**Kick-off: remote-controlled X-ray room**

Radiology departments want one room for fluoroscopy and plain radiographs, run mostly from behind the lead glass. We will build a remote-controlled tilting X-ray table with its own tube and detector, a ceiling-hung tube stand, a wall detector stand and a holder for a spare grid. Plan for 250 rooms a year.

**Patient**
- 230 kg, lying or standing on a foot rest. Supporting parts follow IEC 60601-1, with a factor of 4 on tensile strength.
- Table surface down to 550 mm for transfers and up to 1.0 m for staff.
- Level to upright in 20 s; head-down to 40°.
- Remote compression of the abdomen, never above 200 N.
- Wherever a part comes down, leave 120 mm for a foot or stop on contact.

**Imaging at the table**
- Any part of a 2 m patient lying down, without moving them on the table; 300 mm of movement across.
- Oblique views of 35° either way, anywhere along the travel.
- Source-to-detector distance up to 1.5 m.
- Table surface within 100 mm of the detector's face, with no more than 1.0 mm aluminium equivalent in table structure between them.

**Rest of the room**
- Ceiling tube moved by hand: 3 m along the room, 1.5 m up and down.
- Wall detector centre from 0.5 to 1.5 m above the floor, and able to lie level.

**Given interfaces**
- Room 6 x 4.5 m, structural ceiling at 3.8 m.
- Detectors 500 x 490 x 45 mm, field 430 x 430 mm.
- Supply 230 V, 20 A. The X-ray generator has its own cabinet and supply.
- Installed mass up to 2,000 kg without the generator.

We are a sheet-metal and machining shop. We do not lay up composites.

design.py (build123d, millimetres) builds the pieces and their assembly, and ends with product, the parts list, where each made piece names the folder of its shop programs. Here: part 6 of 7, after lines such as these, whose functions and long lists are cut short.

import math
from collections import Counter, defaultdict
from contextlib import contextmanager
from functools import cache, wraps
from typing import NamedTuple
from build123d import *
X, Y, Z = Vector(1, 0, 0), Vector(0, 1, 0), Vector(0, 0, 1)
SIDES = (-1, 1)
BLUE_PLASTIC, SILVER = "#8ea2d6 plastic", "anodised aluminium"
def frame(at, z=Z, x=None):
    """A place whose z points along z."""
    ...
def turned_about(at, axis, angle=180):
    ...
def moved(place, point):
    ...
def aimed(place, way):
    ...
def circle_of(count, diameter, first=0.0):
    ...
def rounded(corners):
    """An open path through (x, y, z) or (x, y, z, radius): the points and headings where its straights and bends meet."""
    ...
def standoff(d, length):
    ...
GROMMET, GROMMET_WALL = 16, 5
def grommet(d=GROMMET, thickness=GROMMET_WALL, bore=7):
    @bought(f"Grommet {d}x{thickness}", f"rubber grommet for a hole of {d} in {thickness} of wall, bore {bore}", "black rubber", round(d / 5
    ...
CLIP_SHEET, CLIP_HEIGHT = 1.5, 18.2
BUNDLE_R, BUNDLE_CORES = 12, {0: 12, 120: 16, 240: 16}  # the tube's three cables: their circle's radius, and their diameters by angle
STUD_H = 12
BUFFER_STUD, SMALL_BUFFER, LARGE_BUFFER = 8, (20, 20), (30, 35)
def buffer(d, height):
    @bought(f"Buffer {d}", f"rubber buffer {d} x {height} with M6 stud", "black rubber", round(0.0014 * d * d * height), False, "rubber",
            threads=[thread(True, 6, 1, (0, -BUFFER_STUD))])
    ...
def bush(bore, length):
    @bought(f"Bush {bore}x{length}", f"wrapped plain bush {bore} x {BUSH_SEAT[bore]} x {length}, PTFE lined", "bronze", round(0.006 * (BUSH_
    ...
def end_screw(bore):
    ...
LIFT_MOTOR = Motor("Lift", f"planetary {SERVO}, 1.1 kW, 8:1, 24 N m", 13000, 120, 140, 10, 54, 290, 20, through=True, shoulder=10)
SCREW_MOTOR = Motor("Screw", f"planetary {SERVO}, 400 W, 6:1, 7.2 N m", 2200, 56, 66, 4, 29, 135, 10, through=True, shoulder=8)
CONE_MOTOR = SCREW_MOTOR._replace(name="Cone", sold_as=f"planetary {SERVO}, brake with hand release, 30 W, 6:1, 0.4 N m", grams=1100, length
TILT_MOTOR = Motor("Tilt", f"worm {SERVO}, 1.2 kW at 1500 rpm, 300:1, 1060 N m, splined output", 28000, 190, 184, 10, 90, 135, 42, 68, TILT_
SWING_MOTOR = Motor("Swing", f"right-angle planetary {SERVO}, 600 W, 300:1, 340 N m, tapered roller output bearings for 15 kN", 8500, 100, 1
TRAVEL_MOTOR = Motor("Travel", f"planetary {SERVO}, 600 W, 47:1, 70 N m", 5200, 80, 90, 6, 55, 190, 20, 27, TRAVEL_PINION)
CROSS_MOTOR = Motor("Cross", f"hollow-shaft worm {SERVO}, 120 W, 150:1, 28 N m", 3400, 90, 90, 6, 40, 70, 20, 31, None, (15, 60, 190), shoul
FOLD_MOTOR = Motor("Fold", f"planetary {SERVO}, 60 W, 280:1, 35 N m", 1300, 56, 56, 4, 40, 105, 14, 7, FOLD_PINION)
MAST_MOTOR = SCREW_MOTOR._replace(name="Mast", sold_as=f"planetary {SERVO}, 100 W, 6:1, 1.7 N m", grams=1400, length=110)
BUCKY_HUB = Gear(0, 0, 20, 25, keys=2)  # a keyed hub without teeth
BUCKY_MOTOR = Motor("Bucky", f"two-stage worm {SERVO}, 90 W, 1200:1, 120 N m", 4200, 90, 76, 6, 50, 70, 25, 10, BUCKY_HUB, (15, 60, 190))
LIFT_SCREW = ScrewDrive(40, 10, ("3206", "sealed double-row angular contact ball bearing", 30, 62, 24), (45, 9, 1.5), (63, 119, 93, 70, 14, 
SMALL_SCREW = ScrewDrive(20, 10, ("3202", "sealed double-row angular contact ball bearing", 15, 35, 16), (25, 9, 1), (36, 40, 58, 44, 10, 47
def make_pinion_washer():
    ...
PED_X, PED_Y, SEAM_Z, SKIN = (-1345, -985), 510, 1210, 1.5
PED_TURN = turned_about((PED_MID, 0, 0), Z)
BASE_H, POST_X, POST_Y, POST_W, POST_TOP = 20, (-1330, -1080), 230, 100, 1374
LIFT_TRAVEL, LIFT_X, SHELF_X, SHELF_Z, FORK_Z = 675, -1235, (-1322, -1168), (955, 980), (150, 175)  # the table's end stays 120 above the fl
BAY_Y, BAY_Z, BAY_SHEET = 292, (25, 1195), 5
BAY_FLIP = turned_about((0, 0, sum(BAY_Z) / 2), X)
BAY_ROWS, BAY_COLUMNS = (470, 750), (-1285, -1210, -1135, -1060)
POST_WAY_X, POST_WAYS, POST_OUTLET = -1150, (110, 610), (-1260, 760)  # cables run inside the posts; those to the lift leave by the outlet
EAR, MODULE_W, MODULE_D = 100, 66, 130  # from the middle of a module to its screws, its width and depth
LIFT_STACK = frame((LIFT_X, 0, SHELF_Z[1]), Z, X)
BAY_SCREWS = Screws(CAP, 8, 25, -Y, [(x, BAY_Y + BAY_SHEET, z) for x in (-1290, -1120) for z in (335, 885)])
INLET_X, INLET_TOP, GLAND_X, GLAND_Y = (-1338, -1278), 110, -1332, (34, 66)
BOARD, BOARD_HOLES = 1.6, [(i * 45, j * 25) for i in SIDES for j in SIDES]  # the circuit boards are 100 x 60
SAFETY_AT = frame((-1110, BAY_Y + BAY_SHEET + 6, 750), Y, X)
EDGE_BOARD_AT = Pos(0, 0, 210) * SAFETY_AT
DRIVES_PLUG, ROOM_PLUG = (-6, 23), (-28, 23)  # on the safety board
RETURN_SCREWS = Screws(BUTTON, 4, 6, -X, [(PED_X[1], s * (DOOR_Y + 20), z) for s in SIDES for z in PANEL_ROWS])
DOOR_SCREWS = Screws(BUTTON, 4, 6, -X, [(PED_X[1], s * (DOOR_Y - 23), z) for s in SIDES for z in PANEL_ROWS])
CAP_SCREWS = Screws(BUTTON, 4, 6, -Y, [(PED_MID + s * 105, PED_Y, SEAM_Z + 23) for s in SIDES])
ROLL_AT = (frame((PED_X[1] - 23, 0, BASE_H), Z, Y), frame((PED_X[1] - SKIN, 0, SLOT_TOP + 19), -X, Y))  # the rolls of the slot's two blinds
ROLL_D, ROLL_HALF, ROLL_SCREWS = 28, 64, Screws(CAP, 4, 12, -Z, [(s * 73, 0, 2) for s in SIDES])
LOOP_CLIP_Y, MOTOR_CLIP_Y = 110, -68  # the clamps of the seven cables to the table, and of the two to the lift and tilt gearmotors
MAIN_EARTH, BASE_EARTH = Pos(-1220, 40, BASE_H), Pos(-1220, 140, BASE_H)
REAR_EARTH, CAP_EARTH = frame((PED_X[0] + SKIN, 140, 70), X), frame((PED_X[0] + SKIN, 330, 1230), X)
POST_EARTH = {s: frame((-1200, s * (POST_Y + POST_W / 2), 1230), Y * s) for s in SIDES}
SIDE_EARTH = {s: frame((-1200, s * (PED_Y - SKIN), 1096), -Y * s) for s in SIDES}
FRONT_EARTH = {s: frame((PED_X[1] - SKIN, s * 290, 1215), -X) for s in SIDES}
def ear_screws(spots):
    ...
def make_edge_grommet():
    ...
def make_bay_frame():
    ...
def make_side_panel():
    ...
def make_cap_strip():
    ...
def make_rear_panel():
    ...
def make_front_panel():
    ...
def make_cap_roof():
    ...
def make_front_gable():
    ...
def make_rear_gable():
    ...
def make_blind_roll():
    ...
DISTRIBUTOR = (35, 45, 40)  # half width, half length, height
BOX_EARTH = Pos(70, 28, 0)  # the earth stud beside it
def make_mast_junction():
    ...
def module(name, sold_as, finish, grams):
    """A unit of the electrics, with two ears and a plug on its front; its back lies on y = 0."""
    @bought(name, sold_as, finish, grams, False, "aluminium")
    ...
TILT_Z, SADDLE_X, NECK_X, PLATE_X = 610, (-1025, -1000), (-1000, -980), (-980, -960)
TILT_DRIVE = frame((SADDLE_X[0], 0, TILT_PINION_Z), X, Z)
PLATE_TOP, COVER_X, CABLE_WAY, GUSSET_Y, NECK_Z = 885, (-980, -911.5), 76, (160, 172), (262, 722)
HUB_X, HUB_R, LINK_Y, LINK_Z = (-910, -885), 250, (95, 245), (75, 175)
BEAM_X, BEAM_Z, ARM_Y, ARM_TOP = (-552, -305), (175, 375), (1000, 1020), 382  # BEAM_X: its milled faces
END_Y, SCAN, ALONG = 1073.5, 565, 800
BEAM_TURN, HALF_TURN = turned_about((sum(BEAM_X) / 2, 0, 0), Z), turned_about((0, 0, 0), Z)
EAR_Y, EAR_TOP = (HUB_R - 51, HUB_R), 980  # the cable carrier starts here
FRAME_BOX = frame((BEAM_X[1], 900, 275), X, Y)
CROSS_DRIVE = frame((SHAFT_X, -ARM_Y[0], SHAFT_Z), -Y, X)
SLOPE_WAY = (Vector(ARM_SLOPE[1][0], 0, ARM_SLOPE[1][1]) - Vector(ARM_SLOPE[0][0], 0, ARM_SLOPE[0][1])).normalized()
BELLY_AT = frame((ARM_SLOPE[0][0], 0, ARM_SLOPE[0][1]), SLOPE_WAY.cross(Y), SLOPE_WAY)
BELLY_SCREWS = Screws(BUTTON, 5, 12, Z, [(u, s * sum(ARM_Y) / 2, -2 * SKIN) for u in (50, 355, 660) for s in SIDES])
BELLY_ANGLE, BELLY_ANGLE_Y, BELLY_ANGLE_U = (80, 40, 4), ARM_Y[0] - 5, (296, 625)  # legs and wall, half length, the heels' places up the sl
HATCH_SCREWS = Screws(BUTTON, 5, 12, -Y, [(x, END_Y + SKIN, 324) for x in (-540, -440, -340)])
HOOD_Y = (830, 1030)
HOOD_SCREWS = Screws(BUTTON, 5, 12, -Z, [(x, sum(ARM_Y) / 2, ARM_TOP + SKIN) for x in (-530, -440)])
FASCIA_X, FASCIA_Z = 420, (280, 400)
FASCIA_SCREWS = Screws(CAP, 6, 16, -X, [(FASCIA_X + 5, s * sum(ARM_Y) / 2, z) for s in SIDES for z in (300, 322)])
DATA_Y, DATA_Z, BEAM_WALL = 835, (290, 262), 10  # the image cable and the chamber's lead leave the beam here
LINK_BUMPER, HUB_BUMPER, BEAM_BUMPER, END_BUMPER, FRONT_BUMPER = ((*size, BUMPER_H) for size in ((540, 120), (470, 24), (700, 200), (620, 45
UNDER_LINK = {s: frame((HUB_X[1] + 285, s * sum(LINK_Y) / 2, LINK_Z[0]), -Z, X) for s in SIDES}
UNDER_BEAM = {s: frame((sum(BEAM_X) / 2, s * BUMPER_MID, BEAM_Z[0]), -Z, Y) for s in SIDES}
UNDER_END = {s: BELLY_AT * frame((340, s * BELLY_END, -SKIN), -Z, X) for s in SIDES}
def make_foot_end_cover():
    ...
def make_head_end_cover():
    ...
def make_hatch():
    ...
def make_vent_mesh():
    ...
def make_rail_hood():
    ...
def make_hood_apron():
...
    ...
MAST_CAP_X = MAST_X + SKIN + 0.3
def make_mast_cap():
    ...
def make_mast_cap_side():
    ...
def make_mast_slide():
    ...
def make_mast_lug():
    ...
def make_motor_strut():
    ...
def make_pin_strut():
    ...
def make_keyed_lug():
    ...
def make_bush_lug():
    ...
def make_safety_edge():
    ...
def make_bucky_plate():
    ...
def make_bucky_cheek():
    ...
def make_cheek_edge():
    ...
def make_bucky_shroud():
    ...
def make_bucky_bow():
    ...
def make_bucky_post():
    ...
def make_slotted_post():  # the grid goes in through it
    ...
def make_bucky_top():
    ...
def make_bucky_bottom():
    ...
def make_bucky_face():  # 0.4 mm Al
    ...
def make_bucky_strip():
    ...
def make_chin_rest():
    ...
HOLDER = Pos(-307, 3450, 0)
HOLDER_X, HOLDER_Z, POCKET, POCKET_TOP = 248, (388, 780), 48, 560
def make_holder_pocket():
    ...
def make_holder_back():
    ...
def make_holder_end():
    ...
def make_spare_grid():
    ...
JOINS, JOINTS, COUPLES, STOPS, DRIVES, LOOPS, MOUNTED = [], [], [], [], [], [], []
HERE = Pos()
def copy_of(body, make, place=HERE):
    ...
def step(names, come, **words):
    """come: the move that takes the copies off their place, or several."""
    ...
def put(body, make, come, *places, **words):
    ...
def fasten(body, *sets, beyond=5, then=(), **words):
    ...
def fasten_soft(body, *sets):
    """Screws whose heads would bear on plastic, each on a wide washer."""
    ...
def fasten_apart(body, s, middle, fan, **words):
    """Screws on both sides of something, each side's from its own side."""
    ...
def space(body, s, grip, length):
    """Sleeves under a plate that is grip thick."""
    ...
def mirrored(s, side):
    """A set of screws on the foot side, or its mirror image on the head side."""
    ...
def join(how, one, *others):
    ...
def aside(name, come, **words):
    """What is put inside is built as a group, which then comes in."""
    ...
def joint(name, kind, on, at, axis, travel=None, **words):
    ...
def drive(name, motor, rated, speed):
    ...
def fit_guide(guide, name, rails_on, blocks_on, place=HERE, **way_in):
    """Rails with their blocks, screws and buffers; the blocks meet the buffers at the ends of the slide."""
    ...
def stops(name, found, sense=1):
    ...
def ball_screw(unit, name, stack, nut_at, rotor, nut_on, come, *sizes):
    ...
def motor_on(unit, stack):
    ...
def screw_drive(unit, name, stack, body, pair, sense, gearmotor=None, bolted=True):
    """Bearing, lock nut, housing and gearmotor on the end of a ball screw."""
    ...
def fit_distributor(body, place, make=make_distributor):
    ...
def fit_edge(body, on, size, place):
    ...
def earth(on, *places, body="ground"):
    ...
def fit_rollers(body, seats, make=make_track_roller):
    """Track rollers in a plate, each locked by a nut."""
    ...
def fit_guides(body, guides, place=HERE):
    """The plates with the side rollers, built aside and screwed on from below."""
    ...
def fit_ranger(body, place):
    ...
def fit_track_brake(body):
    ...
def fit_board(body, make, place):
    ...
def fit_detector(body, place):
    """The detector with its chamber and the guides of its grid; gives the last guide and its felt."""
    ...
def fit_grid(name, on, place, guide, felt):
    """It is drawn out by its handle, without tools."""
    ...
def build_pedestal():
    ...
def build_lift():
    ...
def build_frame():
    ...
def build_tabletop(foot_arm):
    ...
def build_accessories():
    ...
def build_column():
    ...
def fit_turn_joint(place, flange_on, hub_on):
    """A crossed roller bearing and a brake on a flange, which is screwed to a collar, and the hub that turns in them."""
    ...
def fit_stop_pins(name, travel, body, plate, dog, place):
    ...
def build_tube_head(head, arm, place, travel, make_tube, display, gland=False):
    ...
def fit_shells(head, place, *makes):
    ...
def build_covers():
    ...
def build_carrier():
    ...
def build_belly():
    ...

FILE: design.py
def build_table_covers():
    with aside("fascia", X * 100):
        put("tilt", make_fascia_rail, None)
        put("tilt", grommet(), -X * 20, *[frame((FASCIA_X, y, z), -X) for y, z in FASCIA_WAYS])
        put("tilt", grommet(GROMMET, 4, 10), aimed(KEYPAD_AT, Z) * 20, TAIL_GROMMET)
        fit_board("tilt", make_keypad_board, KEY_BOARD_AT)
    fasten("tilt", FASCIA_SCREWS)
    for s, make in ((1, make_foot_end_cover), (-1, make_head_end_cover)):
        hood = Pos(0, (s - 1) * sum(HOOD_Y) / 2, 0)
        with aside(f"hood {s}", [Z * 10, -X * 300]):
            join("weld", put("tilt", make_rail_hood, None, hood), put("tilt", make_hood_apron, -X * 30, hood))
        fasten("tilt", HOOD_SCREWS.at(Pos(0, (s - 1) * sum(ARM_Y) / 2, 0)))
        put("tilt", standoff(5, 52), Y * s * 30, *[frame((x, s * ARM_Y[1], z), Y * s) for x, _, z in HATCH_SCREWS.heads])
        put("tilt", make, Y * s * 100)
        with aside(f"hatch {s}", Y * s * 30):
            hatch = put("tilt", make_hatch, None, Pos(0, (s - 1) * (END_Y + SKIN / 2), 0))
            join("weld", hatch, put("tilt", make_vent_mesh, -Y * s * 20, Pos(0, (s - 1) * (END_Y - 0.5), 0)))
        fasten("tilt", mirrored(HATCH_SCREWS, s))
    fasten("tilt", BELLY_SCREWS.at(BELLY_AT))
    with aside("stop", X * 100):
        put("tilt", make_stop_housing, None)
        put("tilt", make_stop_button, X * 50, STOP_AT)
        put("tilt", make_stop_contacts, -X * 80, STOP_AT)
    with aside("keypad", X * 100):
        sleeve_ = put("tilt", make_keypad_sleeve, None)
        pad = [copy_of("tilt", make, KEYPAD_AT) for make in (make_keypad, make_keypad_display)]
        step(pad, aimed(KEYPAD_AT, Z) * 20)
        join("glue", sleeve_, pad[0], put("tilt", make_keypad_bezel, aimed(KEYPAD_AT, Z) * 20, KEYPAD_AT))
    for make in (make_head_cap, make_foot_cap, make_fascia_cuff, make_long_bumper, make_short_bumper):
        put("tilt", make, X * 100)
    fasten_soft("tilt", TRIM_SCREWS)


DRIVE_UNIT = "shared DC link, CAN, safe torque off, safe direction inputs, brake outputs 24 V 1 A"
SERVO_DRIVE = ("Servo drive", f"servo drive 230 V 1.5 kW, 12 A peak, {DRIVE_UNIT}", "#2b2f36 paint", 1400)
CONTACTOR = ("Contactor", "contactor 25 A in a mounting case, coil 24 V, mirror contact", "grey plastic", 900)
BRAKING_RESISTOR = ("Braking resistor", "braking chopper with guarded resistor 68 ohm, 200 W, 2 kW for 10 s, with thermal switch", "zinc steel", 1300)
ELECTRICS = {  # side: modules by column and row
    1: [(SERVO_DRIVE, 0, 1), (("Table drive", f"five-axis servo drive 230 V 1.4 kW, 8 A peak an axis, {DRIVE_UNIT}", "#2b2f36 paint", 2200), 1, 1),
        (("Column drive", f"five-axis servo drive 230 V 1.8 kW, 8 A peak an axis, {DRIVE_UNIT}", "#2b2f36 paint", 2200), 2, 1), (SERVO_DRIVE, 3, 1), (BRAKING_RESISTOR, 0, 0)],
    -1: [(("Power supply", "power supply 230 V to 24 V 20 A, 480 W", SILVER, 1500), 0, 0),
         (("Mains filter", "mains terminal with 20 A breaker and filter, 230 V", "zinc steel", 1200), 1, 0), (CONTACTOR, 2, 0), (CONTACTOR, 3, 0),
         (("Motion controller", "motion controller 24 V 15 W, CAN and Ethernet", "#2b2f36 paint", 900), 0, 1)]}


def build_pedestal_covers():
    for s, place in ((1, HERE), (-1, BAY_FLIP)):
        screws = BAY_SCREWS.at(place)
        space("ground", screws, BAY_SHEET, 12)
        put("ground", make_bay_frame, Y * s * 100, place)
        fasten("ground", screws)
        put("ground", make_edge_grommet, Y * s * 30, place)
        spots = [(BAY_COLUMNS[c], BAY_ROWS[r]) for _, c, r in ELECTRICS[s]]
        for (unit, _, _), (x, z) in zip(ELECTRICS[s], spots):
            put("ground", module(*unit), Y * s * 100, place * Pos(x, BAY_Y + BAY_SHEET, z))
        fasten("ground", ear_screws(spots).at(place))
    fit_board("ground", make_safety_board, BAY_FLIP * SAFETY_AT)
    fit_board("ground", make_edge_board, BAY_FLIP * EDGE_BOARD_AT)
    for s, place in ((1, HERE), (-1, turned_about((PED_X[1] - SKIN / 2, 0, 0), Z))):
        with aside(f"front panel {s}", Y * s * 500):
            earth(put("ground", make_front_panel, None, place), FRONT_EARTH[s])
    with aside("rear panel", -X * 50):
        earth(put("ground", make_rear_panel, None), REAR_EARTH)
    for s, place in ((1, HERE), (-1, PED_TURN)):
        with aside(f"side panel {s}", Y * s * 250):
            panel = put("ground", make_side_panel, None, place)
            join("weld", panel, put("ground", make_cap_strip, -Y * s * 30, place))
            earth(panel, SIDE_EARTH[s])
    for place in (HERE, PED_TURN):
        fasten("ground", DOOR_SCREWS.at(place), RETURN_SCREWS.at(place))
    with aside("cap", Z * 300):
        join("weld", put("ground", make_cap_roof, None), front := put("ground", make_front_gable, X * 30), rear := put("ground", make_rear_gable, -X * 30))
        join("glue", front, put("ground", make_blind_roll, [-X * 20, -Z * 250], ROLL_AT[1]))
        earth(rear, CAP_EARTH)
    fasten("ground", CAP_SCREWS, CAP_SCREWS.at(PED_TURN))

def fit_steering(head, place):
    along = aimed(place, X)
    with aside("steering", along * 150):
        bracket = put(head, make_screen_bracket, None, place)
        handle = put(head, make_steering_handle, [-along * 150, Z * 400], place)
        join("weld", bracket, handle)
        for sense, (point, way) in zip(SIDES, (rounded(HANDLE_LINE)[0], rounded(HANDLE_LINE)[-1])):
            join("press", handle, put(head, tube_plug(HANDLE_D, BLUE_PLASTIC), aimed(place, way * sense) * 30, place * frame(point, way * sense)))
        step(panel := [copy_of(head, make, place) for make in (make_touch_panel, make_touch_screen)], along * 30)
        join("glue", *panel)  # as sold
        fasten(head, SCREEN_SCREWS.at(place))
    fasten(head, BRACKET_FOOT_SCREWS.at(place), beyond=300)


STAGES = ("carriage", "telescope", "telescope 2", "telescope 3")


def build_telescope():
    """From the knee upward: each section is lowered over the one inside it."""
    sections = (make_outer_section, make_second_section, make_third_section, make_inner_section)
    collars, glides = (make_outer_collar, make_second_collar, make_third_collar), (None, make_second_glide, make_third_glide, make_inner_glide)
    level = put("stand turn", make_knee_tube, None, CEILING_HEAD)
    arms = (CEILING_HEAD, CEILING_HEAD * SOCKET_AT)
    upright = put("stand turn", make_knee_upright, Z * 50, CEILING_HEAD * KNEE_FLIP)
    join("weld", level, upright, put("stand turn", make_arm_collar, -Y * 50, CEILING_HEAD * TURN_AT))
    join("weld", upright, put("stand turn", make_arm_collar, Z * 50, UPRIGHT_AT), *[put("stand turn", make_hose_arm, aimed(place, Y) * 50, place) for place in arms])
    put("stand turn", grommet(), X * 20, CEILING_HEAD * frame(KNEE_WAY, Y))
    for make, place in zip((make_hose_ring, make_hose_socket), arms):
        put("stand turn", make, Z * 40, place)
    fasten("stand turn", HOSE_SCREWS.at(*arms))
    brake, dog = fit_turn_joint(UPRIGHT_AT, "stand turn", STAGES[3])
    with aside("inner section", Z * 50):
        below = put(STAGES[3], make_telescope_foot, None, UPRIGHT_AT)
        fit_stop_pins("stand turn", STAND_TURN, STAGES[3], below, dog, UPRIGHT_AT)
        put(STAGES[3], make_rope_terminal, Z * 30, *[STAND_AT * Pos(x, y, SECTION_FOOT[3]) for x, y in ROPES])
        put(STAGES[3], sections[3], Z * 60, STAND_AT)
        fasten(STAGES[3], INNER_FOOT_SCREWS.at(STAND_AT))
    fasten(STAGES[3], HEAD_HUB_SCREWS.at(UPRIGHT_AT), beyond=SECTION_L[3])
    for k in (2, 1, 0):
        with aside(f"collar {k}", Z * (SECTION_L[k + 1] + 60)):
            collar = put(STAGES[k], collars[k], None, STAND_AT)
            standing = put(STAGES[k], make_roller_shoe, Z * 20, *[STAND_AT * seat for seat in shoe_seats(k, False)])
        with aside(f"glide {k + 1}", Z * 60):
            put(STAGES[k + 1], glides[k + 1], None, STAND_AT)
            hanging = put(STAGES[k + 1], make_roller_shoe, -Z * 20, *[STAND_AT * seat for seat in shoe_seats(k + 1, True)])
            put(STAGES[k + 1], make_rope_stud, -Z * 60, STAND_AT * frame(rope_anchor(k + 1), -Z))
        fasten_soft(STAGES[k + 1], glide_screws(k + 1).at(STAND_AT))
        buffers = put(STAGES[k + 1], buffer(*SMALL_BUFFER), Z * 20, *[STAND_AT * Pos(p) for p in glide_buffers(k + 1)])
        put(STAGES[k], sections[k], Z * (SECTION_L[k] + 60), STAND_AT)
        lowered, stop = {part: (0, 0, -130) for part in (collar, *standing)}, STAND_AT * stage_stop(k)
        if k:
            put(STAGES[k], make_rope_pulley, [Y * 5.5, -Z * 100, -Y * 150], STAND_AT * frame(pulley_seat(k), Y), aside=lowered)
        with aside(f"stage stop {k}", [Z * (SECTION_FOOT[k] - 40 - stop.position.Z), Y * 150], aside=lowered):
            join("glue", put(STAGES[k], make_stop_block, None, stop), catch := put(STAGES[k], make_stop_pad, Z * 20, stop))
        fasten(STAGES[k], STOP_SCREWS.at(stop))
        fasten_apart(STAGES[k], collar_screws(k).at(STAND_AT), STAND_AT.position, X * 400)
        stops(STAGES[k + 1], [{"at": STAGE_TRAVEL[0], "between": [buffers[0], f"{(glides[k] or make_carriage_deck).title}-1"]},
                              {"at": STAGE_TRAVEL[1], "between": [hanging[-1], catch]}])
    joint("stand turn", "hinge", STAGES[3], UPRIGHT_AT.position, -Z, STAND_TURN, holds_by=brake)


def build_ceiling_stand():
    middle, across = (RAIL_X, sum(RAIL_Y) / 2, 0), Pos(2 * (sum(BRIDGE_X) / 2 - RAIL_X), 0, 0)
    rail_places, rails = (HERE, across * turned_about(middle, Z)), []
    for place in rail_places:
        rails.append(put("ground", make_ceiling_rail, -Z * 50, place))
        join("glue", rails[-1], put("ground", make_rail_strip, [Z * 5, aimed(place, X) * 30], place))
    MOUNTED.extend(rails)
    with aside("bridge", [Y * 1400]):
        with aside("carriage", None):
            build_telescope()
            with aside("tub", Z * 750):
                join("weld", put("carriage", make_carriage_tub, None, STAND_AT), *put("carriage", make_tub_end, Z * 600, STAND_AT, STAND_AT * Pos(SKIN - 2 * TUB_X, 0, 0)))
                put("carriage", grommet(FEED_WAY, SKIN, FEED_WAY - 6), -Z * 20, STAND_AT * frame((*FEED_DROP, TUB_Z[0]), -Z))
                put("carriage", grommet(FEED_WAY, SKIN, FEED_WAY - 6), Y * 20, STAND_AT * frame((REEL_TAIL[0], TUB_Y, REEL_TAIL[2]), Y))
            with aside("deck", Z * 550):
                deck = put("carriage", make_carriage_deck, None, STAND_AT)
                put("carriage", make_rope_stud, -Z * 20, STAND_AT * frame(rope_anchor(0), -Z))
                put("carriage", make_hose_reel, -Z * 50, STAND_AT)
                fasten("carriage", REEL_SCREWS.at(STAND_AT))
                for s, place in ((1, STAND_AT), (-1, STAND_AT * HALF_TURN)):
                    side = put("carriage", make_carriage_side, Y * s * 50, place)
                    join("weld", deck, side)
                    fit_rollers("carriage", [place * frame(p, Y) for p in CARRIAGE_ROLLERS])
                fit_guides("carriage", CARRIAGE_GUIDES, STAND_AT)
            fasten("carriage", glide_screws(0).at(STAND_AT), TUB_SCREWS.at(STAND_AT), TUB_SCREWS.at(STAND_AT * HALF_TURN))
            balancer = [copy_of("carriage", make_balancer, STAND_AT), copy_of("rope drum", make_balancer_drum, STAND_AT)]
            step(balancer, Z * 50)
            fasten("carriage", BALANCER_SCREWS.at(STAND_AT))
            put("carriage", make_carriage_connector, Z * 50, STAND_AT)
            fasten("carriage", CONNECTOR_SCREWS.at(STAND_AT))
            fit_ranger("carriage", STAND_AT * CARRIAGE_RANGER)
        beams = []
        for k, place in enumerate((HERE, BRIDGE_TURN)):
            with aside(f"bridge beam {k + 1}", X * 2000):
                beams.append(put("bridge", make_bridge_beam, None, place))
                join("glue", beams[-1], put("bridge", make_beam_strip, [Z * 5, aimed(place, -Y) * 30], place))
        carriage_pad = fit_track_brake("carriage")
        for s, end, place in zip(SIDES, CARRIAGE_TRAVEL, (HERE, BRIDGE_TURN)):
            truck = put("bridge", make_bridge_truck, X * s * 50, place)
            fasten("bridge", TRUCK_SCREWS.at(place))
            fit_rollers("bridge", [place * frame(p, -X) for p in TRUCK_ROLLERS])
            buffers = put("bridge", buffer(*SMALL_BUFFER), -X * s * 30, *[place * frame(p, X) for p in TRUCK_BUFFERS.heads])
            stops("carriage", [{"at": end, "between": [side, buffers[s > 0]]}])
        fit_guides("bridge", TRUCK_GUIDES)
        fit_ranger("bridge", TRUCK_RANGER)
        put("bridge", make_hose_clamp, Y * 20, *[frame(p, Y, X) for p in FEED_CLAMPS])
    for rail in rail_places:
        buffers = []
        for s in SIDES:
            end, back = s * aimed(rail, Y).Y > 0, Pos(0, RAIL_Y[1] - RAIL_Y[0] + PLATE, 0)
            put("ground", make_end_stop, Y * s * 30, rail * back if end else rail)
            fasten("ground", END_STOP_SCREWS.at(rail * turned_about(middle, Z) if end else rail))
            seat = END_STOP_BUFFER + Y * (RAIL_Y[1] - RAIL_Y[0]) * end
            buffers.append(put("ground", buffer(*LARGE_BUFFER), -Y * s * 15, frame(moved(rail, seat), -Y * s)))
    MOUNTED.append(put("ground", make_ceiling_connector, -Z * 50))
    bridge_pad = fit_track_brake("bridge")
    stops("bridge", [{"at": end, "between": [truck, pad]} for end, pad in zip(BRIDGE_TRAVEL, buffers)])
    joint("bridge", "slide", "ground", (sum(BRIDGE_X) / 2, STAND_Y, RAIL_Z), Y, BRIDGE_TRAVEL, after={"telescope": STAGE_TRAVEL[0]}, holds_by=[bridge_pad, rails[0]])
    joint("carriage", "slide", "bridge", (STAND_X, STAND_Y, BRIDGE_LOW), X, CARRIAGE_TRAVEL, holds_by=[carriage_pad, beams[0]])
    joint("rope drum", "hinge", "carriage", (STAND_X + DRUM_D / 2, STAND_Y, DRUM_Z), -Y)
    COUPLES.append({"follows": "rope drum", "drive": STAGES[3], "ratio": 3 * 360 / math.pi / DRUM_D, "cable": True})
    for k in (1, 2, 3):
        joint(STAGES[k], "slide", STAGES[k - 1], (STAND_X, STAND_Y, SECTION_FOOT[k - 1]), -Z, STAGE_TRAVEL, **({"holds_by": balancer} if k == 1 else {}))
        if k > 1:
            COUPLES.append({"follows": STAGES[k], "drive": "telescope", "ratio": 1, "cable": True})
    build_tube_head("ceiling tube turn", "stand turn", CEILING_HEAD, CEILING_TUBE_TURN, make_ceiling_tube, False)
    shells = fit_shells("ceiling tube turn", CEILING_HEAD, make_left_ceiling_shell, make_right_ceiling_shell)
    for s, shell, side in zip(SIDES, shells, (turned_about((HANDLE_X, 0, 0), Z), HERE)):
        join("glue", shell, put("ceiling tube turn", make_handle_pad, [aimed(CEILING_HEAD, Y * s) * 10, Z * 150], CEILING_HEAD * side))


def build_bucky(place, slide, tilt):
    """The detector's housing: keyed to its gearmotor at one strut, on a pin at the other."""
    make_case, make_output = BUCKY_MOTOR.pieces()
    step(motor := [copy_of(slide, make_case, place * BUCKY_DRIVE), copy_of(tilt, make_output, place * BUCKY_OUTPUT)], X * 60)
    fasten(slide, BUCKY_MOTOR_SCREWS.at(place))
    hub, eye = place * BUCKY_OUTPUT * Pos(0, 0, BUCKY_MOTOR.seat), place * frame(BUCKY_PIVOT + X * (LUG_X + BUCKY_HUB.width), -X, Z)
    with aside("bucky", [-X * 25, -Y * 300]):
        back = put(tilt, make_bucky_plate, None, place)
        lug = put(tilt, make_bush_lug, Y * 50, eye)
        sides = (place, place * Pos(-sum(CHEEK_X), 0, 0))
        cheeks = put(tilt, make_bucky_cheek, Y * 50, *sides)
        join("weld", back, lug, put(tilt, make_keyed_lug, Y * 50, hub), *cheeks)
        for cheek, side in zip(cheeks, sides):
            join("glue", cheek, put(tilt, make_cheek_edge, Y * 50, side))
        fit_edge(tilt, back, BACK_BUMPER, place * BEHIND_PLATE)
        put(tilt, grommet(), Y * 20, place * frame(CHAMBER_WAY, Y))
        join("press", lug, put(tilt, bush(12, 20), -X * 30, eye))
    end = hub * Pos(0, 0, BUCKY_HUB.width)
    put(tilt, make_pinion_washer, -X * 20, end)
    fasten(tilt, end_screw(BUCKY_HUB.bore).at(end))
    put(slide, make_fold_pin, -X * 60, place * frame(BUCKY_PIVOT + X * (LUG_X - 0.5), -X))
    guide = fit_detector(tilt, place * BUCKY_DETECTOR)
    posts = [put(tilt, make_slotted_post, -Y * 80, place), put(tilt, make_bucky_post, -Y * 80, place * BUCKY_FLIP)]
    join("glue", face := put(tilt, make_bucky_face, -Y * 30, place), *posts)
    join("glue", put(tilt, make_bucky_strip, -Y * 30, place), *posts)
    for make, turn in ((make_bucky_top, place), (make_bucky_bottom, place * BUCKY_FLIP)):
        ledge = put(tilt, make, aimed(turn, Z) * 30, turn)
        put(tilt, make_bucky_shroud, aimed(turn, Z) * 100, turn)
        fasten(tilt, BUCKY_SCREWS.at(turn), LEDGE_SCREWS.at(turn), SHROUD_SCREWS.at(turn))
    join("glue", ledge, put(tilt, make_safety_edge, -Z * 30, place))
    join("glue", face, put(tilt, make_chin_rest, -Y * 30, place))
    space(tilt, BOW_SCREWS.at(place), 10, BOW_GAP)
    put(tilt, make_bucky_bow, X * 30, place)
    fasten(tilt, BOW_SCREWS.at(place))
    joint(tilt, "hinge", slide, moved(place, BUCKY_PIVOT), -X, BUCKY_TILT)
    drive(tilt, motor, 120, 15)
    fit_grid("wall grid", tilt, place * BUCKY_DETECTOR, *guide)


def build_wall_stand():
    place, slide = WALL_STAND, "wall detector"
    with aside("mast", Z * 50):
        MOUNTED.append(put("ground", make_mast_foot, None, place))
        fit_distributor("ground", place * MAST_BOX, make_mast_junction)
        put("ground", make_mast, Z * 80, place)
        fasten("ground", MAST_SCREWS.at(place))
        with aside("tail shelf", -Y * 250):
            join("press", put("ground", make_tail_shelf, None, place * TAIL_AT), put("ground", bush(15, 12), Z * 30, place * Pos(0, SPINDLE_Y, MAST_TAIL[0])))
        fasten("ground", ANGLE_SCREWS.at(place * TAIL_AT))
        stops(slide, fit_guide(MAST_GUIDE, slide, "ground", slide, place, beyond=200))
        with aside("mast slide", -Y * 250):
            plate = put(slide, make_mast_slide, None, place)
            struts = [put(slide, make, -Y * 50, place) for make in (make_motor_strut, make_pin_strut)]
            join("weld", plate, *struts)
            join("weld", put(slide, make_mast_lug, Z * 200, place), plate, *struts)
            for strut, s in zip(struts, (1, -1)):
                fit_edge(slide, strut, STRUT_BUMPER, place * UNDER_STRUT[s])
        fasten(slide, MAST_BLOCK_SCREWS.at(place), beyond=200, then=[Z * 500])
        with aside("mast drive", Z * 1800):
            put("ground", make_mast_shelf, None, place * SHELF_AT)
            pair = ball_screw(MAST_SCREW, "Mast", place * MAST_STACK, place * MAST_NUT, f"{slide} screw", slide, -Z * 100, MAST_SHELF[1] - MAST_TAIL[1] - 1, 15)
            drive(slide, screw_drive(SMALL_SCREW, slide, place * MAST_STACK, "ground", pair, 1, MAST_MOTOR), 950, 80)
        fasten("ground", ANGLE_SCREWS.at(place * SHELF_AT))
        fasten(slide, SMALL_SCREW.nut_screws.at(place * MAST_NUT), beyond=300, then=[-Y * 200])
        put("ground", make_mast_blind, Z * 1950, place)
        fasten("ground", BLIND_SCREWS.at(place))
    put("ground", make_levelling_screw, Z * 30, *[place * Pos(x, y, MAST_Z[0]) for x, y, _ in JACK_SCREWS.heads])
    put("ground", make_stop_box, -X * 30, place * MAST_STOP)
    fasten("ground", MAST_STOP_SCREWS.at(place * MAST_STOP))
    with aside("mast cap", Z * 170):
        join("weld", put("ground", make_mast_cap, None, place), *put("ground", make_mast_cap_side, -Z * 200, place, place * Pos(SKIN - 2 * MAST_CAP_X, 0, 0)))
    fasten("ground", *[s.at(place) for s in MAST_CAP_SCREWS])
    joint(slide, "slide", "ground", moved(place, (0, MAST_Y - 40, BUCKY_Z)), Z, BUCKY_TRAVEL)
    build_bucky(place, slide, "wall tilt")

def build_holder():
    with aside("holder", -Y * 50):
        pocket = put("ground", make_holder_pocket, None, HOLDER)
        back = put("ground", make_holder_back, Y * 30, HOLDER)
        join("weld", pocket, back, *put("ground", make_holder_end, Z * 450, HOLDER, HOLDER * Pos(SKIN - 2 * HOLDER_X, 0, 0)))
    MOUNTED.append(back)
    join("rests", put("ground", make_spare_grid, Z * 450, HOLDER), pocket)


def assemble():
    build_pedestal()
    build_lift()
    foot_arm = build_frame()
    build_column()
    build_tube_head("tube turn", "source distance", HERE, TUBE_TURN, make_x_ray_tube, True, gland=True)
    build_covers()
    build_carrier()
    build_tabletop(foot_arm)
    build_accessories()
    build_belly()
    build_table_covers()
    build_pedestal_covers()
    build_ceiling_stand()
    build_wall_stand()
    build_holder()


# ---------------------------------------------------------------- cables and ropes

CABLES = []
SHEATH, SERVO_SHEATH, EARTH_SHEATH, RISER_SHEATH = "#4a5670 rubber", "#23252a rubber", "#9cbf2c plastic", "#9b9da2 plastic"
TRUNK, SERVO_CABLE, SMALL_CABLE, SIGNAL, LEAD = 16, 12, 9, 7, 5
HOSE_TOP, HOSE_BEND, BRAKE_LEAD = 2165, 262, 36
FREE = None  # in place of a body: nothing holds this leg, and its corners only aim the two ends of the span


def cable(d, finish, *legs):
    """Each leg is a body and the corners that move with it; a corner without a radius bends at 3.4 diameters."""
    corners = [(body, tuple(corner)) for body, *run in legs for corner in run]
    marks = rounded([(*c, 3.4 * d)[:4] for _, c in corners])
    owners = [body for body, _ in corners for _ in SIDES][1:-1]
    through = [[body, tuple(point), tuple(way)] for k, (body, (point, way)) in enumerate(zip(owners, marks)) if body and (not k or (point - marks[k - 1][0]).length > 1)]
    CABLES.append({"d": d, "finish": finish, "through": through})


def plug(side, column, z, dx=0):
    """A point over or under the plug of a module."""
    return (BAY_COLUMNS[column] + dx, side * (BAY_Y + BAY_SHEET + MODULE_D + 12), z)


def down_the_post(side, x, dz):
    """From a bay through its post and out at the post's foot."""
    middle, low = POST_WAYS[1] + dz, POST_WAYS[0] + dz
    return [(x, side * 350, middle), (x, side * (POST_Y + 5), middle), (x, side * (POST_Y + 5), low)]


def wire_bays():
    upper, lower, middle = BAY_ROWS[1], BAY_ROWS[0], POST_WAYS[1]
    wire_ = lambda d, *run: cable(d, SERVO_SHEATH, ("ground", *run))
    link = lambda d, side, k, z: wire_(d, plug(side, k, z, 22), plug(side, k + 1, z, -22))
    for k in range(3):
        link(SERVO_CABLE, 1, k, upper - 14)  # 230 V from drive to drive
        link(SMALL_CABLE, 1, k, upper)  # their DC link
        link(SMALL_CABLE, 1, k, upper + 14)  # CAN, safe torque off and 24 V
        link(SERVO_CABLE if k else SIGNAL, -1, k, upper)  # the filter feeds the power supply and, at 20 A, the contactors
    inlet = lambda side, dx, z: [(sum(INLET_X) / 2 + dx, side * 140, z), (sum(INLET_X) / 2 + dx, side * 92, z)]
    to_inlet = lambda side, x, dz, dx, z: [*down_the_post(side, x, dz), (x, side * 140, POST_WAYS[0] + dz), *inlet(side, dx, z)]
    across = lambda x, dz: [*down_the_post(-1, x, dz), *down_the_post(1, x, dz)[::-1]]
    under = lambda side, column, dz, dx=0: [plug(side, column, upper - 30, dx), plug(side, column, middle + dz, dx)]
    over = lambda dz, dx: [plug(-1, 0, lower + 30, dx), plug(-1, 0, middle + dz, dx)]
    wire_(SERVO_CABLE, *under(-1, 1, 0), *to_inlet(-1, POST_WAY_X - 18, 0, 0, 80))  # mains
    wire_(SERVO_CABLE, *under(-1, 3, -14, 14), *across(POST_WAY_X + 28, -14), *under(1, 3, -14, 14)[::-1])  # switched mains to the drives
    wire_(SMALL_CABLE, *over(-14, 14), *across(POST_WAY_X - 4, -14), *under(1, 0, -14, 14)[::-1])  # CAN and 24 V to the drives
    wire_(SIGNAL, *over(-14, -14), *to_inlet(-1, POST_WAY_X - 32, -14, -16, 60))  # Ethernet and CAN to the console
    wire_(SERVO_CABLE, *under(1, 1, -14, -14), *to_inlet(1, POST_WAY_X - 24, -14, 0, 80))  # the wall stand's two motors
    wire_(SMALL_CABLE, plug(-1, 0, upper - 30), plug(-1, 0, lower + 30))  # 24 V
    source, sink = (Vector(plug(1, 0, z)) for z in (upper, lower))
    wire_(SMALL_CABLE, source, source + Y * 45, sink + Y * 45, sink)  # the DC link to the braking resistor
    board = BAY_FLIP * SAFETY_AT
    for start, turn, u in ((plug(-1, 0, lower, 22), None, -30), (plug(-1, 2, upper - 30), plug(-1, 2, lower + 60), 0), (plug(-1, 3, upper - 30), plug(-1, 3, lower + 60), 30)):
        pad = moved(board, (u, 0 if turn is None else -20, BOARD))
        wire_(LEAD, start, *([turn] if turn else []), (pad.X, start[1] + 30 * bool(turn), pad.Z), pad)
    off_board = lambda at, dz: [pad := moved(board, (*at, BOARD)), (pad.X, -385, pad.Z), (pad.X, -385, middle + dz)]
    wire_(SIGNAL, *off_board(DRIVES_PLUG, -14), *across(POST_WAY_X + 12, -14), *under(1, 1, -14, 14)[::-1])  # the fascia's stop channels, safe torque off
    wire_(LEAD, *off_board(ROOM_PLUG, 0), *to_inlet(-1, POST_WAY_X + 2, 0, 16, 95))  # the stop loop through wall stand and console
    wire_(SMALL_CABLE, *under(-1, 0, 12, -14), *to_inlet(-1, POST_WAY_X - 22, 14, -18, 40))  # 24 V for both tube heads and the wall stand
    edges = BAY_FLIP * EDGE_BOARD_AT
    off_edges = lambda u, v, y: [pad := moved(edges, (u, v, BOARD)), (pad.X, y, pad.Z)]
    feed = plug(-1, 0, lower - 30)
    wire_(LEAD, feed, (*feed[:2], moved(edges, (0, -23, 0)).Z), *off_edges(-28, -23, feed[1])[::-1])  # 24 V to the edge board
    for d, u, v, y, onward in ((SIGNAL, 14, 23, -465, [*across(POST_WAY_X + 20, 10), *under(1, 1, 10)[::-1]]),  # the table's three loops of edges
                               (SIGNAL, 4, -23, -475, [*across(POST_WAY_X + 8, 12), *under(1, 2, 12, 14)[::-1]]),  # the enables, on from drive to drive
                               (LEAD, -6, 23, -485, to_inlet(-1, POST_WAY_X - 6, 12, 18, 45))):  # the wall stand's loop
        out = off_edges(u, v, y)
        wire_(d, *out, (out[1][0], y, onward[0][2]), (onward[0][0], y + 60, onward[0][2]), *onward)


def draw_blinds():
    x, strand = PED_X[1] - 8, 11
    for k in range(-5, 6):
        for roll, end, s in zip(ROLL_AT, NECK_Z, SIDES):
            start = moved(roll, (0, 0, ROLL_D / 2)).Z - s * ROLL_D / 2
            cable(strand, "#a9b1b9 fabric", ("ground", (x, k * strand, start)), ("lift", (x, k * strand, end)))


def wire_earth():
    """Each cover has its own wire, with a spade plug, to a stud on the frame."""
    tip = lambda stud, out=0: moved(stud, (0, 0, STUD_H + out))
    link = lambda a, b, *between: cable(4, EARTH_SHEATH, ("ground", tip(a), *between, tip(b)))
    above = tip(MAIN_EARTH, 28)
    cable(4, EARTH_SHEATH, ("ground", (INLET_X[1], above.Y, above.Z), above, tip(MAIN_EARTH)))
    link(REAR_EARTH, BASE_EARTH, tip(BASE_EARTH, 38))
    link(CAP_EARTH, POST_EARTH[1], tip(POST_EARTH[1], 38))
    for s in SIDES:
        rise = tip(SIDE_EARTH[s], 26)
        link(SIDE_EARTH[s], POST_EARTH[s], rise, (rise.X, rise.Y, tip(POST_EARTH[s]).Z))
        link(FRONT_EARTH[s], POST_EARTH[s], tip(FRONT_EARTH[s], 30), tip(FRONT_EARTH[s], 100) + Y * s * 40, tip(POST_EARTH[s], 38))
    u, v, _ = BOX_EARTH.position
    for body, box in (("tilt", FRAME_BOX), ("swing", COLUMN_BOX)):  # from the trunk's earth core
        cable(4, EARTH_SHEATH, (body, moved(box, (DISTRIBUTOR[0], v, STUD_H + 18)), tip(box * BOX_EARTH, 18), tip(box * BOX_EARTH)))


def up_the_post(column, x, dz, *onward):
    """From a drive's plug through the post and its outlet, behind the nut fork and up the rear wall. onward: the corners in x and y."""
    middle, high = POST_WAYS[1], POST_OUTLET[1] + dz
    return [plug(1, column, BAY_ROWS[1] - 30), plug(1, column, middle), (x, 335, middle), (x, POST_Y - 5, middle), (POST_OUTLET[0] + 24 + dz / 2, POST_Y - 5, high),
            *[(*corner, high) for corner in onward], (GLAND_X, onward[-1][1], SHELF_Z[0] - 55)]


GAP_X, RISE_X = HUB_X[1] + 10, GLAND_X + 20
ARCH_TOP, ARCH_R = 1075, 90  # the standing loop over the screw shelf
ARCH_X = GLAND_X + 2 * ARCH_R
COLUMN_LANE, TABLE_LANE = LOOP_CLIP_Y - 12, LOOP_CLIP_Y + 25.5  # where the liner's upper and lower row of cables lie in the shelf's clamp


def up_the_wall(y, z, lane):
    """From the base connector to the shelf's clamp."""
    return "ground", (GLAND_X, y, z), (GLAND_X, y, 200), (GLAND_X, lane, 400)


def arch(lane, outer=0):
    return [(x, lane, ARCH_TOP + outer, ARCH_R + outer) for x in (GLAND_X, ARCH_X + 2 * outer)]


def through_the_hub(lane, y, z):
    """The loop for lift and tilt: from the shelf's clamp over the shelf, down and loosely through the liner. Nothing holds it until the hub plate's clamps."""
    outer, mouth = (6, SADDLE_X[0]) if z > TILT_Z else (0, SADDLE_X[0] - 30)  # the upper row hangs in front of the lower
    up, down = arch(lane + y, outer)
    return ("ground", up), (FREE, down, (ARCH_X, y + 20, z)), ("tilt", (mouth, y, z), (GAP_X, y, z))


def along_the_carrier(y, x):
    """Up from the hub and through the carrier, whose cables lie side by side."""
    pins = [(x, pin.Y, pin.Z) for pin in CARRIER_PINS]
    out, turn = EAR_Y[1] + 115 + y, 868 - y
    return (("tilt", (GAP_X, y, turn), (GAP_X, out, turn), (GAP_X, out, pins[0][2]), (x, EAR_Y[1] - 10, pins[0][2])), *[(f"carrier {k + 1}", pin) for k, pin in enumerate(pins[:-1])],
            ("source distance", pins[-1], (x, 8, pins[-1][2])))


# The service loop for the tube turn: its corners, each with the radius and the twist of the cables about it. It bows toward the head end
BUNDLE = [*[(moved(DUCT_GLAND, Z * z), BUNDLE_R, 0) for z in (-40, 30)], (Vector(-907, 11, 1670), BUNDLE_R, -60), (Vector(-924, 23, 1714), BUNDLE_R, -120),
          (Vector(-920, -105, 1940), 25, -170), (Vector(-515, -115, 1610), 30, -95),
          *[(moved(HEAD_GLAND, Z * z), BUNDLE_R, -180) for z in (38, -32)]]


def bundle(phase):
    """One of the three cables that are twisted together over the arm. The duct's gland and the head's hold them; between the two they are free."""
    ways = [(b[0] - a[0]).normalized() for a, b in zip(BUNDLE, BUNDLE[1:])]
    run = [moved(frame(corner, u + v, (u + v).cross(Y)), (*circle_of(1, 2 * radius, phase + twist)[0], 0))
           for (corner, radius, twist), u, v in zip(BUNDLE, ways[:1] + ways, ways + ways[-1:])]
    return ("source distance", *run[:4]), (FREE, *run[4:6]), ("tube turn", *run[6:])


def wire_column():
    high = TILT_Z + 9
    for y, x, phase, end in ((-8, GAP_X - 17.5, 120, [(-190, 42, 1738), RECEPTACLES[1]]), (8, GAP_X - 35, 240, [(-190, -42, 1738), RECEPTACLES[0]]),
                             (23, GAP_X - 50.5, 0, [(-190, 0, 1715), (-190, 0, 1520), (COLLIMATOR_X[0], 0, 1520)])):
        d = BUNDLE_CORES[phase]
        rise = up_the_wall(y + 50, 2 if d == TRUNK else INLET_TOP, COLUMN_LANE + y)
        cable(d, SHEATH, rise, *through_the_hub(COLUMN_LANE, y, high), *along_the_carrier(y, x), *bundle(phase), ("tube turn", *end))
    x, y, z = moved(COLUMN_BOX, (0, 0, 20))
    half = DISTRIBUTOR[1]
    cable(TRUNK, SERVO_SHEATH, ("ground", *up_the_post(2, -1140, 9, (RISE_X, COLUMN_LANE - 24.5))), *through_the_hub(COLUMN_LANE, -24.5, high), *along_the_carrier(-24.5, GAP_X),
          ("swing", (GAP_X, 8, 1240), (-835, 240, 1240), (-835, 240, 990), (-835, 125, 990), (-835, 125, 1166, 48), (x, y, 1166, 48), (x, y, z + half)))
    down = lambda dx, dy=0: [(x + dx, y + dy, z - half), (x + dx, y + dy, 915)]
    end = SWING_MOTOR.socket(SWING_DRIVE, X)
    cable(SMALL_CABLE, SERVO_SHEATH, ("swing", *down(-10, 14), (x - 10, *end[1:]), end))
    end = SCREW_MOTOR.socket(motor_on(SMALL_SCREW, SID_STACK), Y)
    cable(SMALL_CABLE, SERVO_SHEATH, ("swing", *down(15), (-796, 66, 860), (-796, 66, end[2]), (end[0], 66, end[2]), end))
    end = CONE_MOTOR.socket(motor_on(SMALL_SCREW, CONE_STACK), -X)
    cable(SMALL_CABLE, SERVO_SHEATH, ("swing", *down(3), (-808, 66, 860), (-808, 66, 400), (-808, end[1], 400), (-808, *end[1:]), end))
    knob, lever = RELEASE_AT.position - Y * 14, (CONE_SCREW[0] - 26, CONE_SCREW[1], 590)  # the Bowden cable to the cone's brake
    cable(4, "black plastic", ("swing", knob, (knob.X, 125, knob.Z), (-807, 104, knob.Z), (-807, 74, knob.Z), (knob.X, 74, 810), (knob.X, 74, 385), (knob.X, lever[1], 385), (knob.X, *lever[1:]), lever))
    end = TRAVEL_MOTOR.socket(TRAVEL_DRIVE, Y)
    cable(SMALL_CABLE, SERVO_SHEATH, ("swing", *down(-9), (end[0], 66, 860)), ("column travel", (end[0], 66, end[2]), end))
    end = FOLD_MOTOR.socket(FOLD_DRIVE, Z)
    cable(SMALL_CABLE, SERVO_SHEATH, ("swing", (x + DISTRIBUTOR[0], y, z), (x + 90, y, z)), ("cone", (*end[:2], z), end))
    end, z = FOLD_MOTOR.socket(FOLD_DRIVE, -X), sum(GAUGE_Z) / 2
    cable(3, SERVO_SHEATH, ("cone fold", (GAUGE_X[0], -7, z)), ("cone", (end[0] - 6, -7, z), (end[0] - 6, 60, z), (end[0] - 20, end[1], z), (end[0] - 20, *end[1:]), end))
    z = BRAKE_WAY[2]
    cable(LEAD, SHEATH, ("source distance", (CARRIER_MID, 0, z), (TUBE_X, 0, z), (TUBE_X + TUBE_D, 0, ARM_Z + BRAKE_LEAD), moved(TURN_AT, (0, BRAKE_LEAD, -52))))


def over_the_angle(y):
    return moved(BELLY_AT, (BELLY_ANGLE_U[0] + 30, y, BELLY_ANGLE[0] + 6))


def by_the_clip(place, y, layer):
    """A point in line with one of the detector cables' clamps."""
    return moved(place, (y - place.position.Y, layer, (CLIP_SHEET + CLIP_HEIGHT) / 2))


def to_the_detector(y, layer):
    """Over the belly's rear angle, along it to its clamp, through the carrier and into the outrigger's clamp. The four cables lie one over the other."""
    inside = Vector(-layer, 0, 4)  # toward the outside of the bend
    return (("tilt", over_the_angle(y), *[by_the_clip(ANGLE_CLIP, v, layer) for v in (y - 60, ANGLE_CLIP.position.Y - 25)], moved(SCAN_PLACES[0], inside - Y * 80)),
            *[(f"detector carrier {k + 1}", moved(place, inside)) for k, place in enumerate(SCAN_PLACES)],
            ("detector", moved(SCAN_END, inside), moved(SCAN_END, inside + Y * (HEAD_REACH + 8)), by_the_clip(LUG_CLIP, 5, layer)))


def wire_table():
    end, lane = LIFT_MOTOR.socket(motor_on(LIFT_SCREW, LIFT_STACK), -X), MOTOR_CLIP_Y + 7
    cable(SERVO_CABLE, SERVO_SHEATH, ("ground", *up_the_post(0, -1178, -27, (RISE_X, 110), (RISE_X, lane)), (GLAND_X, lane, SHELF_Z[1] + 20), (GLAND_X, *end[1:]), end))
    end, lane = TILT_MOTOR.socket(TILT_DRIVE, -X), MOTOR_CLIP_Y - 7
    cable(SERVO_CABLE, SERVO_SHEATH, ("ground", *up_the_post(3, -1122, 27, (RISE_X + 18, 70), (RISE_X + 18, lane)), *arch(lane)), ("lift", (ARCH_X, *end[1:]), end))
    x, y, z = FRAME_BOX.position
    beam, low = sum(BEAM_X) / 2, TILT_Z - 10
    cable(TRUNK, SERVO_SHEATH, ("ground", *up_the_post(1, -1160, -9, (RISE_X, TABLE_LANE))), *through_the_hub(TABLE_LANE, 0, low),
          ("tilt", (GAP_X, 0, 120), (beam, 0, 120), (beam, 0, z), (beam, y, z), (x, y, z)))
    x += DISTRIBUTOR[2]
    end = CROSS_MOTOR.socket(CROSS_DRIVE, Y)
    cable(SMALL_CABLE, SERVO_SHEATH, ("tilt", (x, y + 10, z), over_the_angle(y + 10), (365, y + 10, 318), (365, -880, 318), (end[0], -880, end[2]), end))
    end, tied = TRAVEL_MOTOR.socket(BEAM_TURN * TRAVEL_DRIVE, -Y), OUTRIGGER_Y[1] + SMALL_CABLE / 2 + 1
    cable(SMALL_CABLE, SERVO_SHEATH, ("tilt", (x, y - 20, z)), *to_the_detector(y - 20, -2),
          ("detector", by_the_clip(LUG_CLIP, 90, -2), (150, tied, TIE_Z), (end[0], tied, TIE_Z), (end[0], tied, end[2]), end))
    middle = sum(DETECTOR_Z) / 2
    cable(SIGNAL, SERVO_SHEATH, ("tilt", (x, y - 5, z)), *to_the_detector(y - 5, -11),
          ("detector", by_the_clip(LUG_CLIP, 170, -11), (285, 170, middle), (285, 0, middle), (250, 0, middle)))
    image, chamber = [(*p, middle - 12) for p in ((285, 95), (285, 40), (250, 40))], [(u, 150, sum(CHAMBER_Z) / 2) for u in (270, GRID_X)]
    for d, lane, way, over, layer, run in ((SIGNAL, 12, DATA_Z[0], DATA_Y, 11, image), (3, 17.5, DATA_Z[1], DATA_Y + 20, 5, chamber)):
        cable(d, SERVO_SHEATH, up_the_wall(72 + lane, INLET_TOP, TABLE_LANE + lane), *through_the_hub(TABLE_LANE, lane, low),
              ("tilt", (GAP_X, lane, 120), (beam, lane, 120), (beam + 15, lane, way), (beam + 15, DATA_Y, way), (x, DATA_Y, way)),
              *to_the_detector(over, layer), ("detector", by_the_clip(LUG_CLIP, run[0][1], layer), *run))
    end = SCREW_MOTOR.socket(motor_on(SMALL_SCREW, LONG_STACK), X)
    cable(SMALL_CABLE, SERVO_SHEATH, ("tilt", (x, y + 25, z + 25), (-20, y + 25, z + 25)), ("cross", (-20, y + 25, end[2]), (-20, *end[1:]), end))
    pad = lambda u, v: moved(KEY_BOARD_AT, (u, v, BOARD))
    cable(SIGNAL, SERVO_SHEATH, ("tilt", (x, y + 25, z), over_the_angle(y + 40), (382, y + 40, 318), (382, 250, 325), (382, *tuple(pad(30, 18))[1:]), pad(30, 18)))
    (tail_y, tail_z), (stop_y, stop_z) = FASCIA_WAYS
    cable(3, SERVO_SHEATH, ("tilt", pad(30, -18), pad(30, -18) - X * 16, (396, tail_y, tail_z), (444, tail_y, tail_z), moved(KEYPAD_AT, KEYPAD_TAIL)))
    cable(LEAD, SERVO_SHEATH, ("tilt", pad(0, 18), pad(0, 18) - X * 20, (392, stop_y, stop_z), moved(STOP_AT, (0, 0, -47))))


def wire_edges():
    """The bumpers under the table form one loop from the beam's distributor; each end of the deck has a loop of its own."""
    lead = lambda *run: cable(3, SERVO_SHEATH, ("tilt", *run))
    rim = lambda place, size, u, v: moved(place, (u * size[0] / 2, v * size[1] / 2, 8))
    (x, y, z), gap = FRAME_BOX.position, BEAM_X[1] + 8
    for s in SIDES:
        front, inner = rim(UNDER_END[s], END_BUMPER, 1, 0), rim(UNDER_BEAM[s], BEAM_BUMPER, -s, 0)
        lead(front, front + SLOPE_WAY * 13)
        link, down = rim(UNDER_LINK[s], LINK_BUMPER, 0, -s), inner - Y * s * 20
        lead(inner, down, (down.X, down.Y, link.Z), (down.X, link.Y, link.Z))
        rear = rim(UNDER_LINK[s], LINK_BUMPER, -1, 0) - Z * 5
        lead(rear, (HUB_X[1], rear.Y, rear.Z))
    beam, head, foot = rim(UNDER_BEAM[1], BEAM_BUMPER, 0, 1), rim(UNDER_END[-1], END_BUMPER, -1, 0), rim(UNDER_END[1], END_BUMPER, -1, 0)
    lead(head, (beam.X, head.Y, beam.Z))
    lead((gap, y, z - DISTRIBUTOR[1]), (gap, y, foot.Z - 4), (gap, foot.Y, foot.Z - 4), foot)
    lead((gap, y - 15, z - DISTRIBUTOR[1]), (gap, y - 15, beam.Z), (beam.X, y - 15, beam.Z))
    near, far = END_LEADS
    from_box = lambda u, v: ("tilt", (x + DISTRIBUTOR[2], y + v, z + 35), (u, y + v, z + 35))
    cable(3, SERVO_SHEATH, from_box(near, 30), ("cross", (near, y + 30, END_EDGE_Z), (near, WALL_Y[1], END_EDGE_Z)))
    trough = [(315, y + 22, END_EDGE_Z), (315, -y, END_EDGE_Z), (far, -MEMBER_Y[0], END_EDGE_Z), (far, -WALL_Y[1], END_EDGE_Z)]
    cable(3, SERVO_SHEATH, from_box(near + 10, 22), ("cross", (near + 10, y + 22, END_EDGE_Z), *trough))
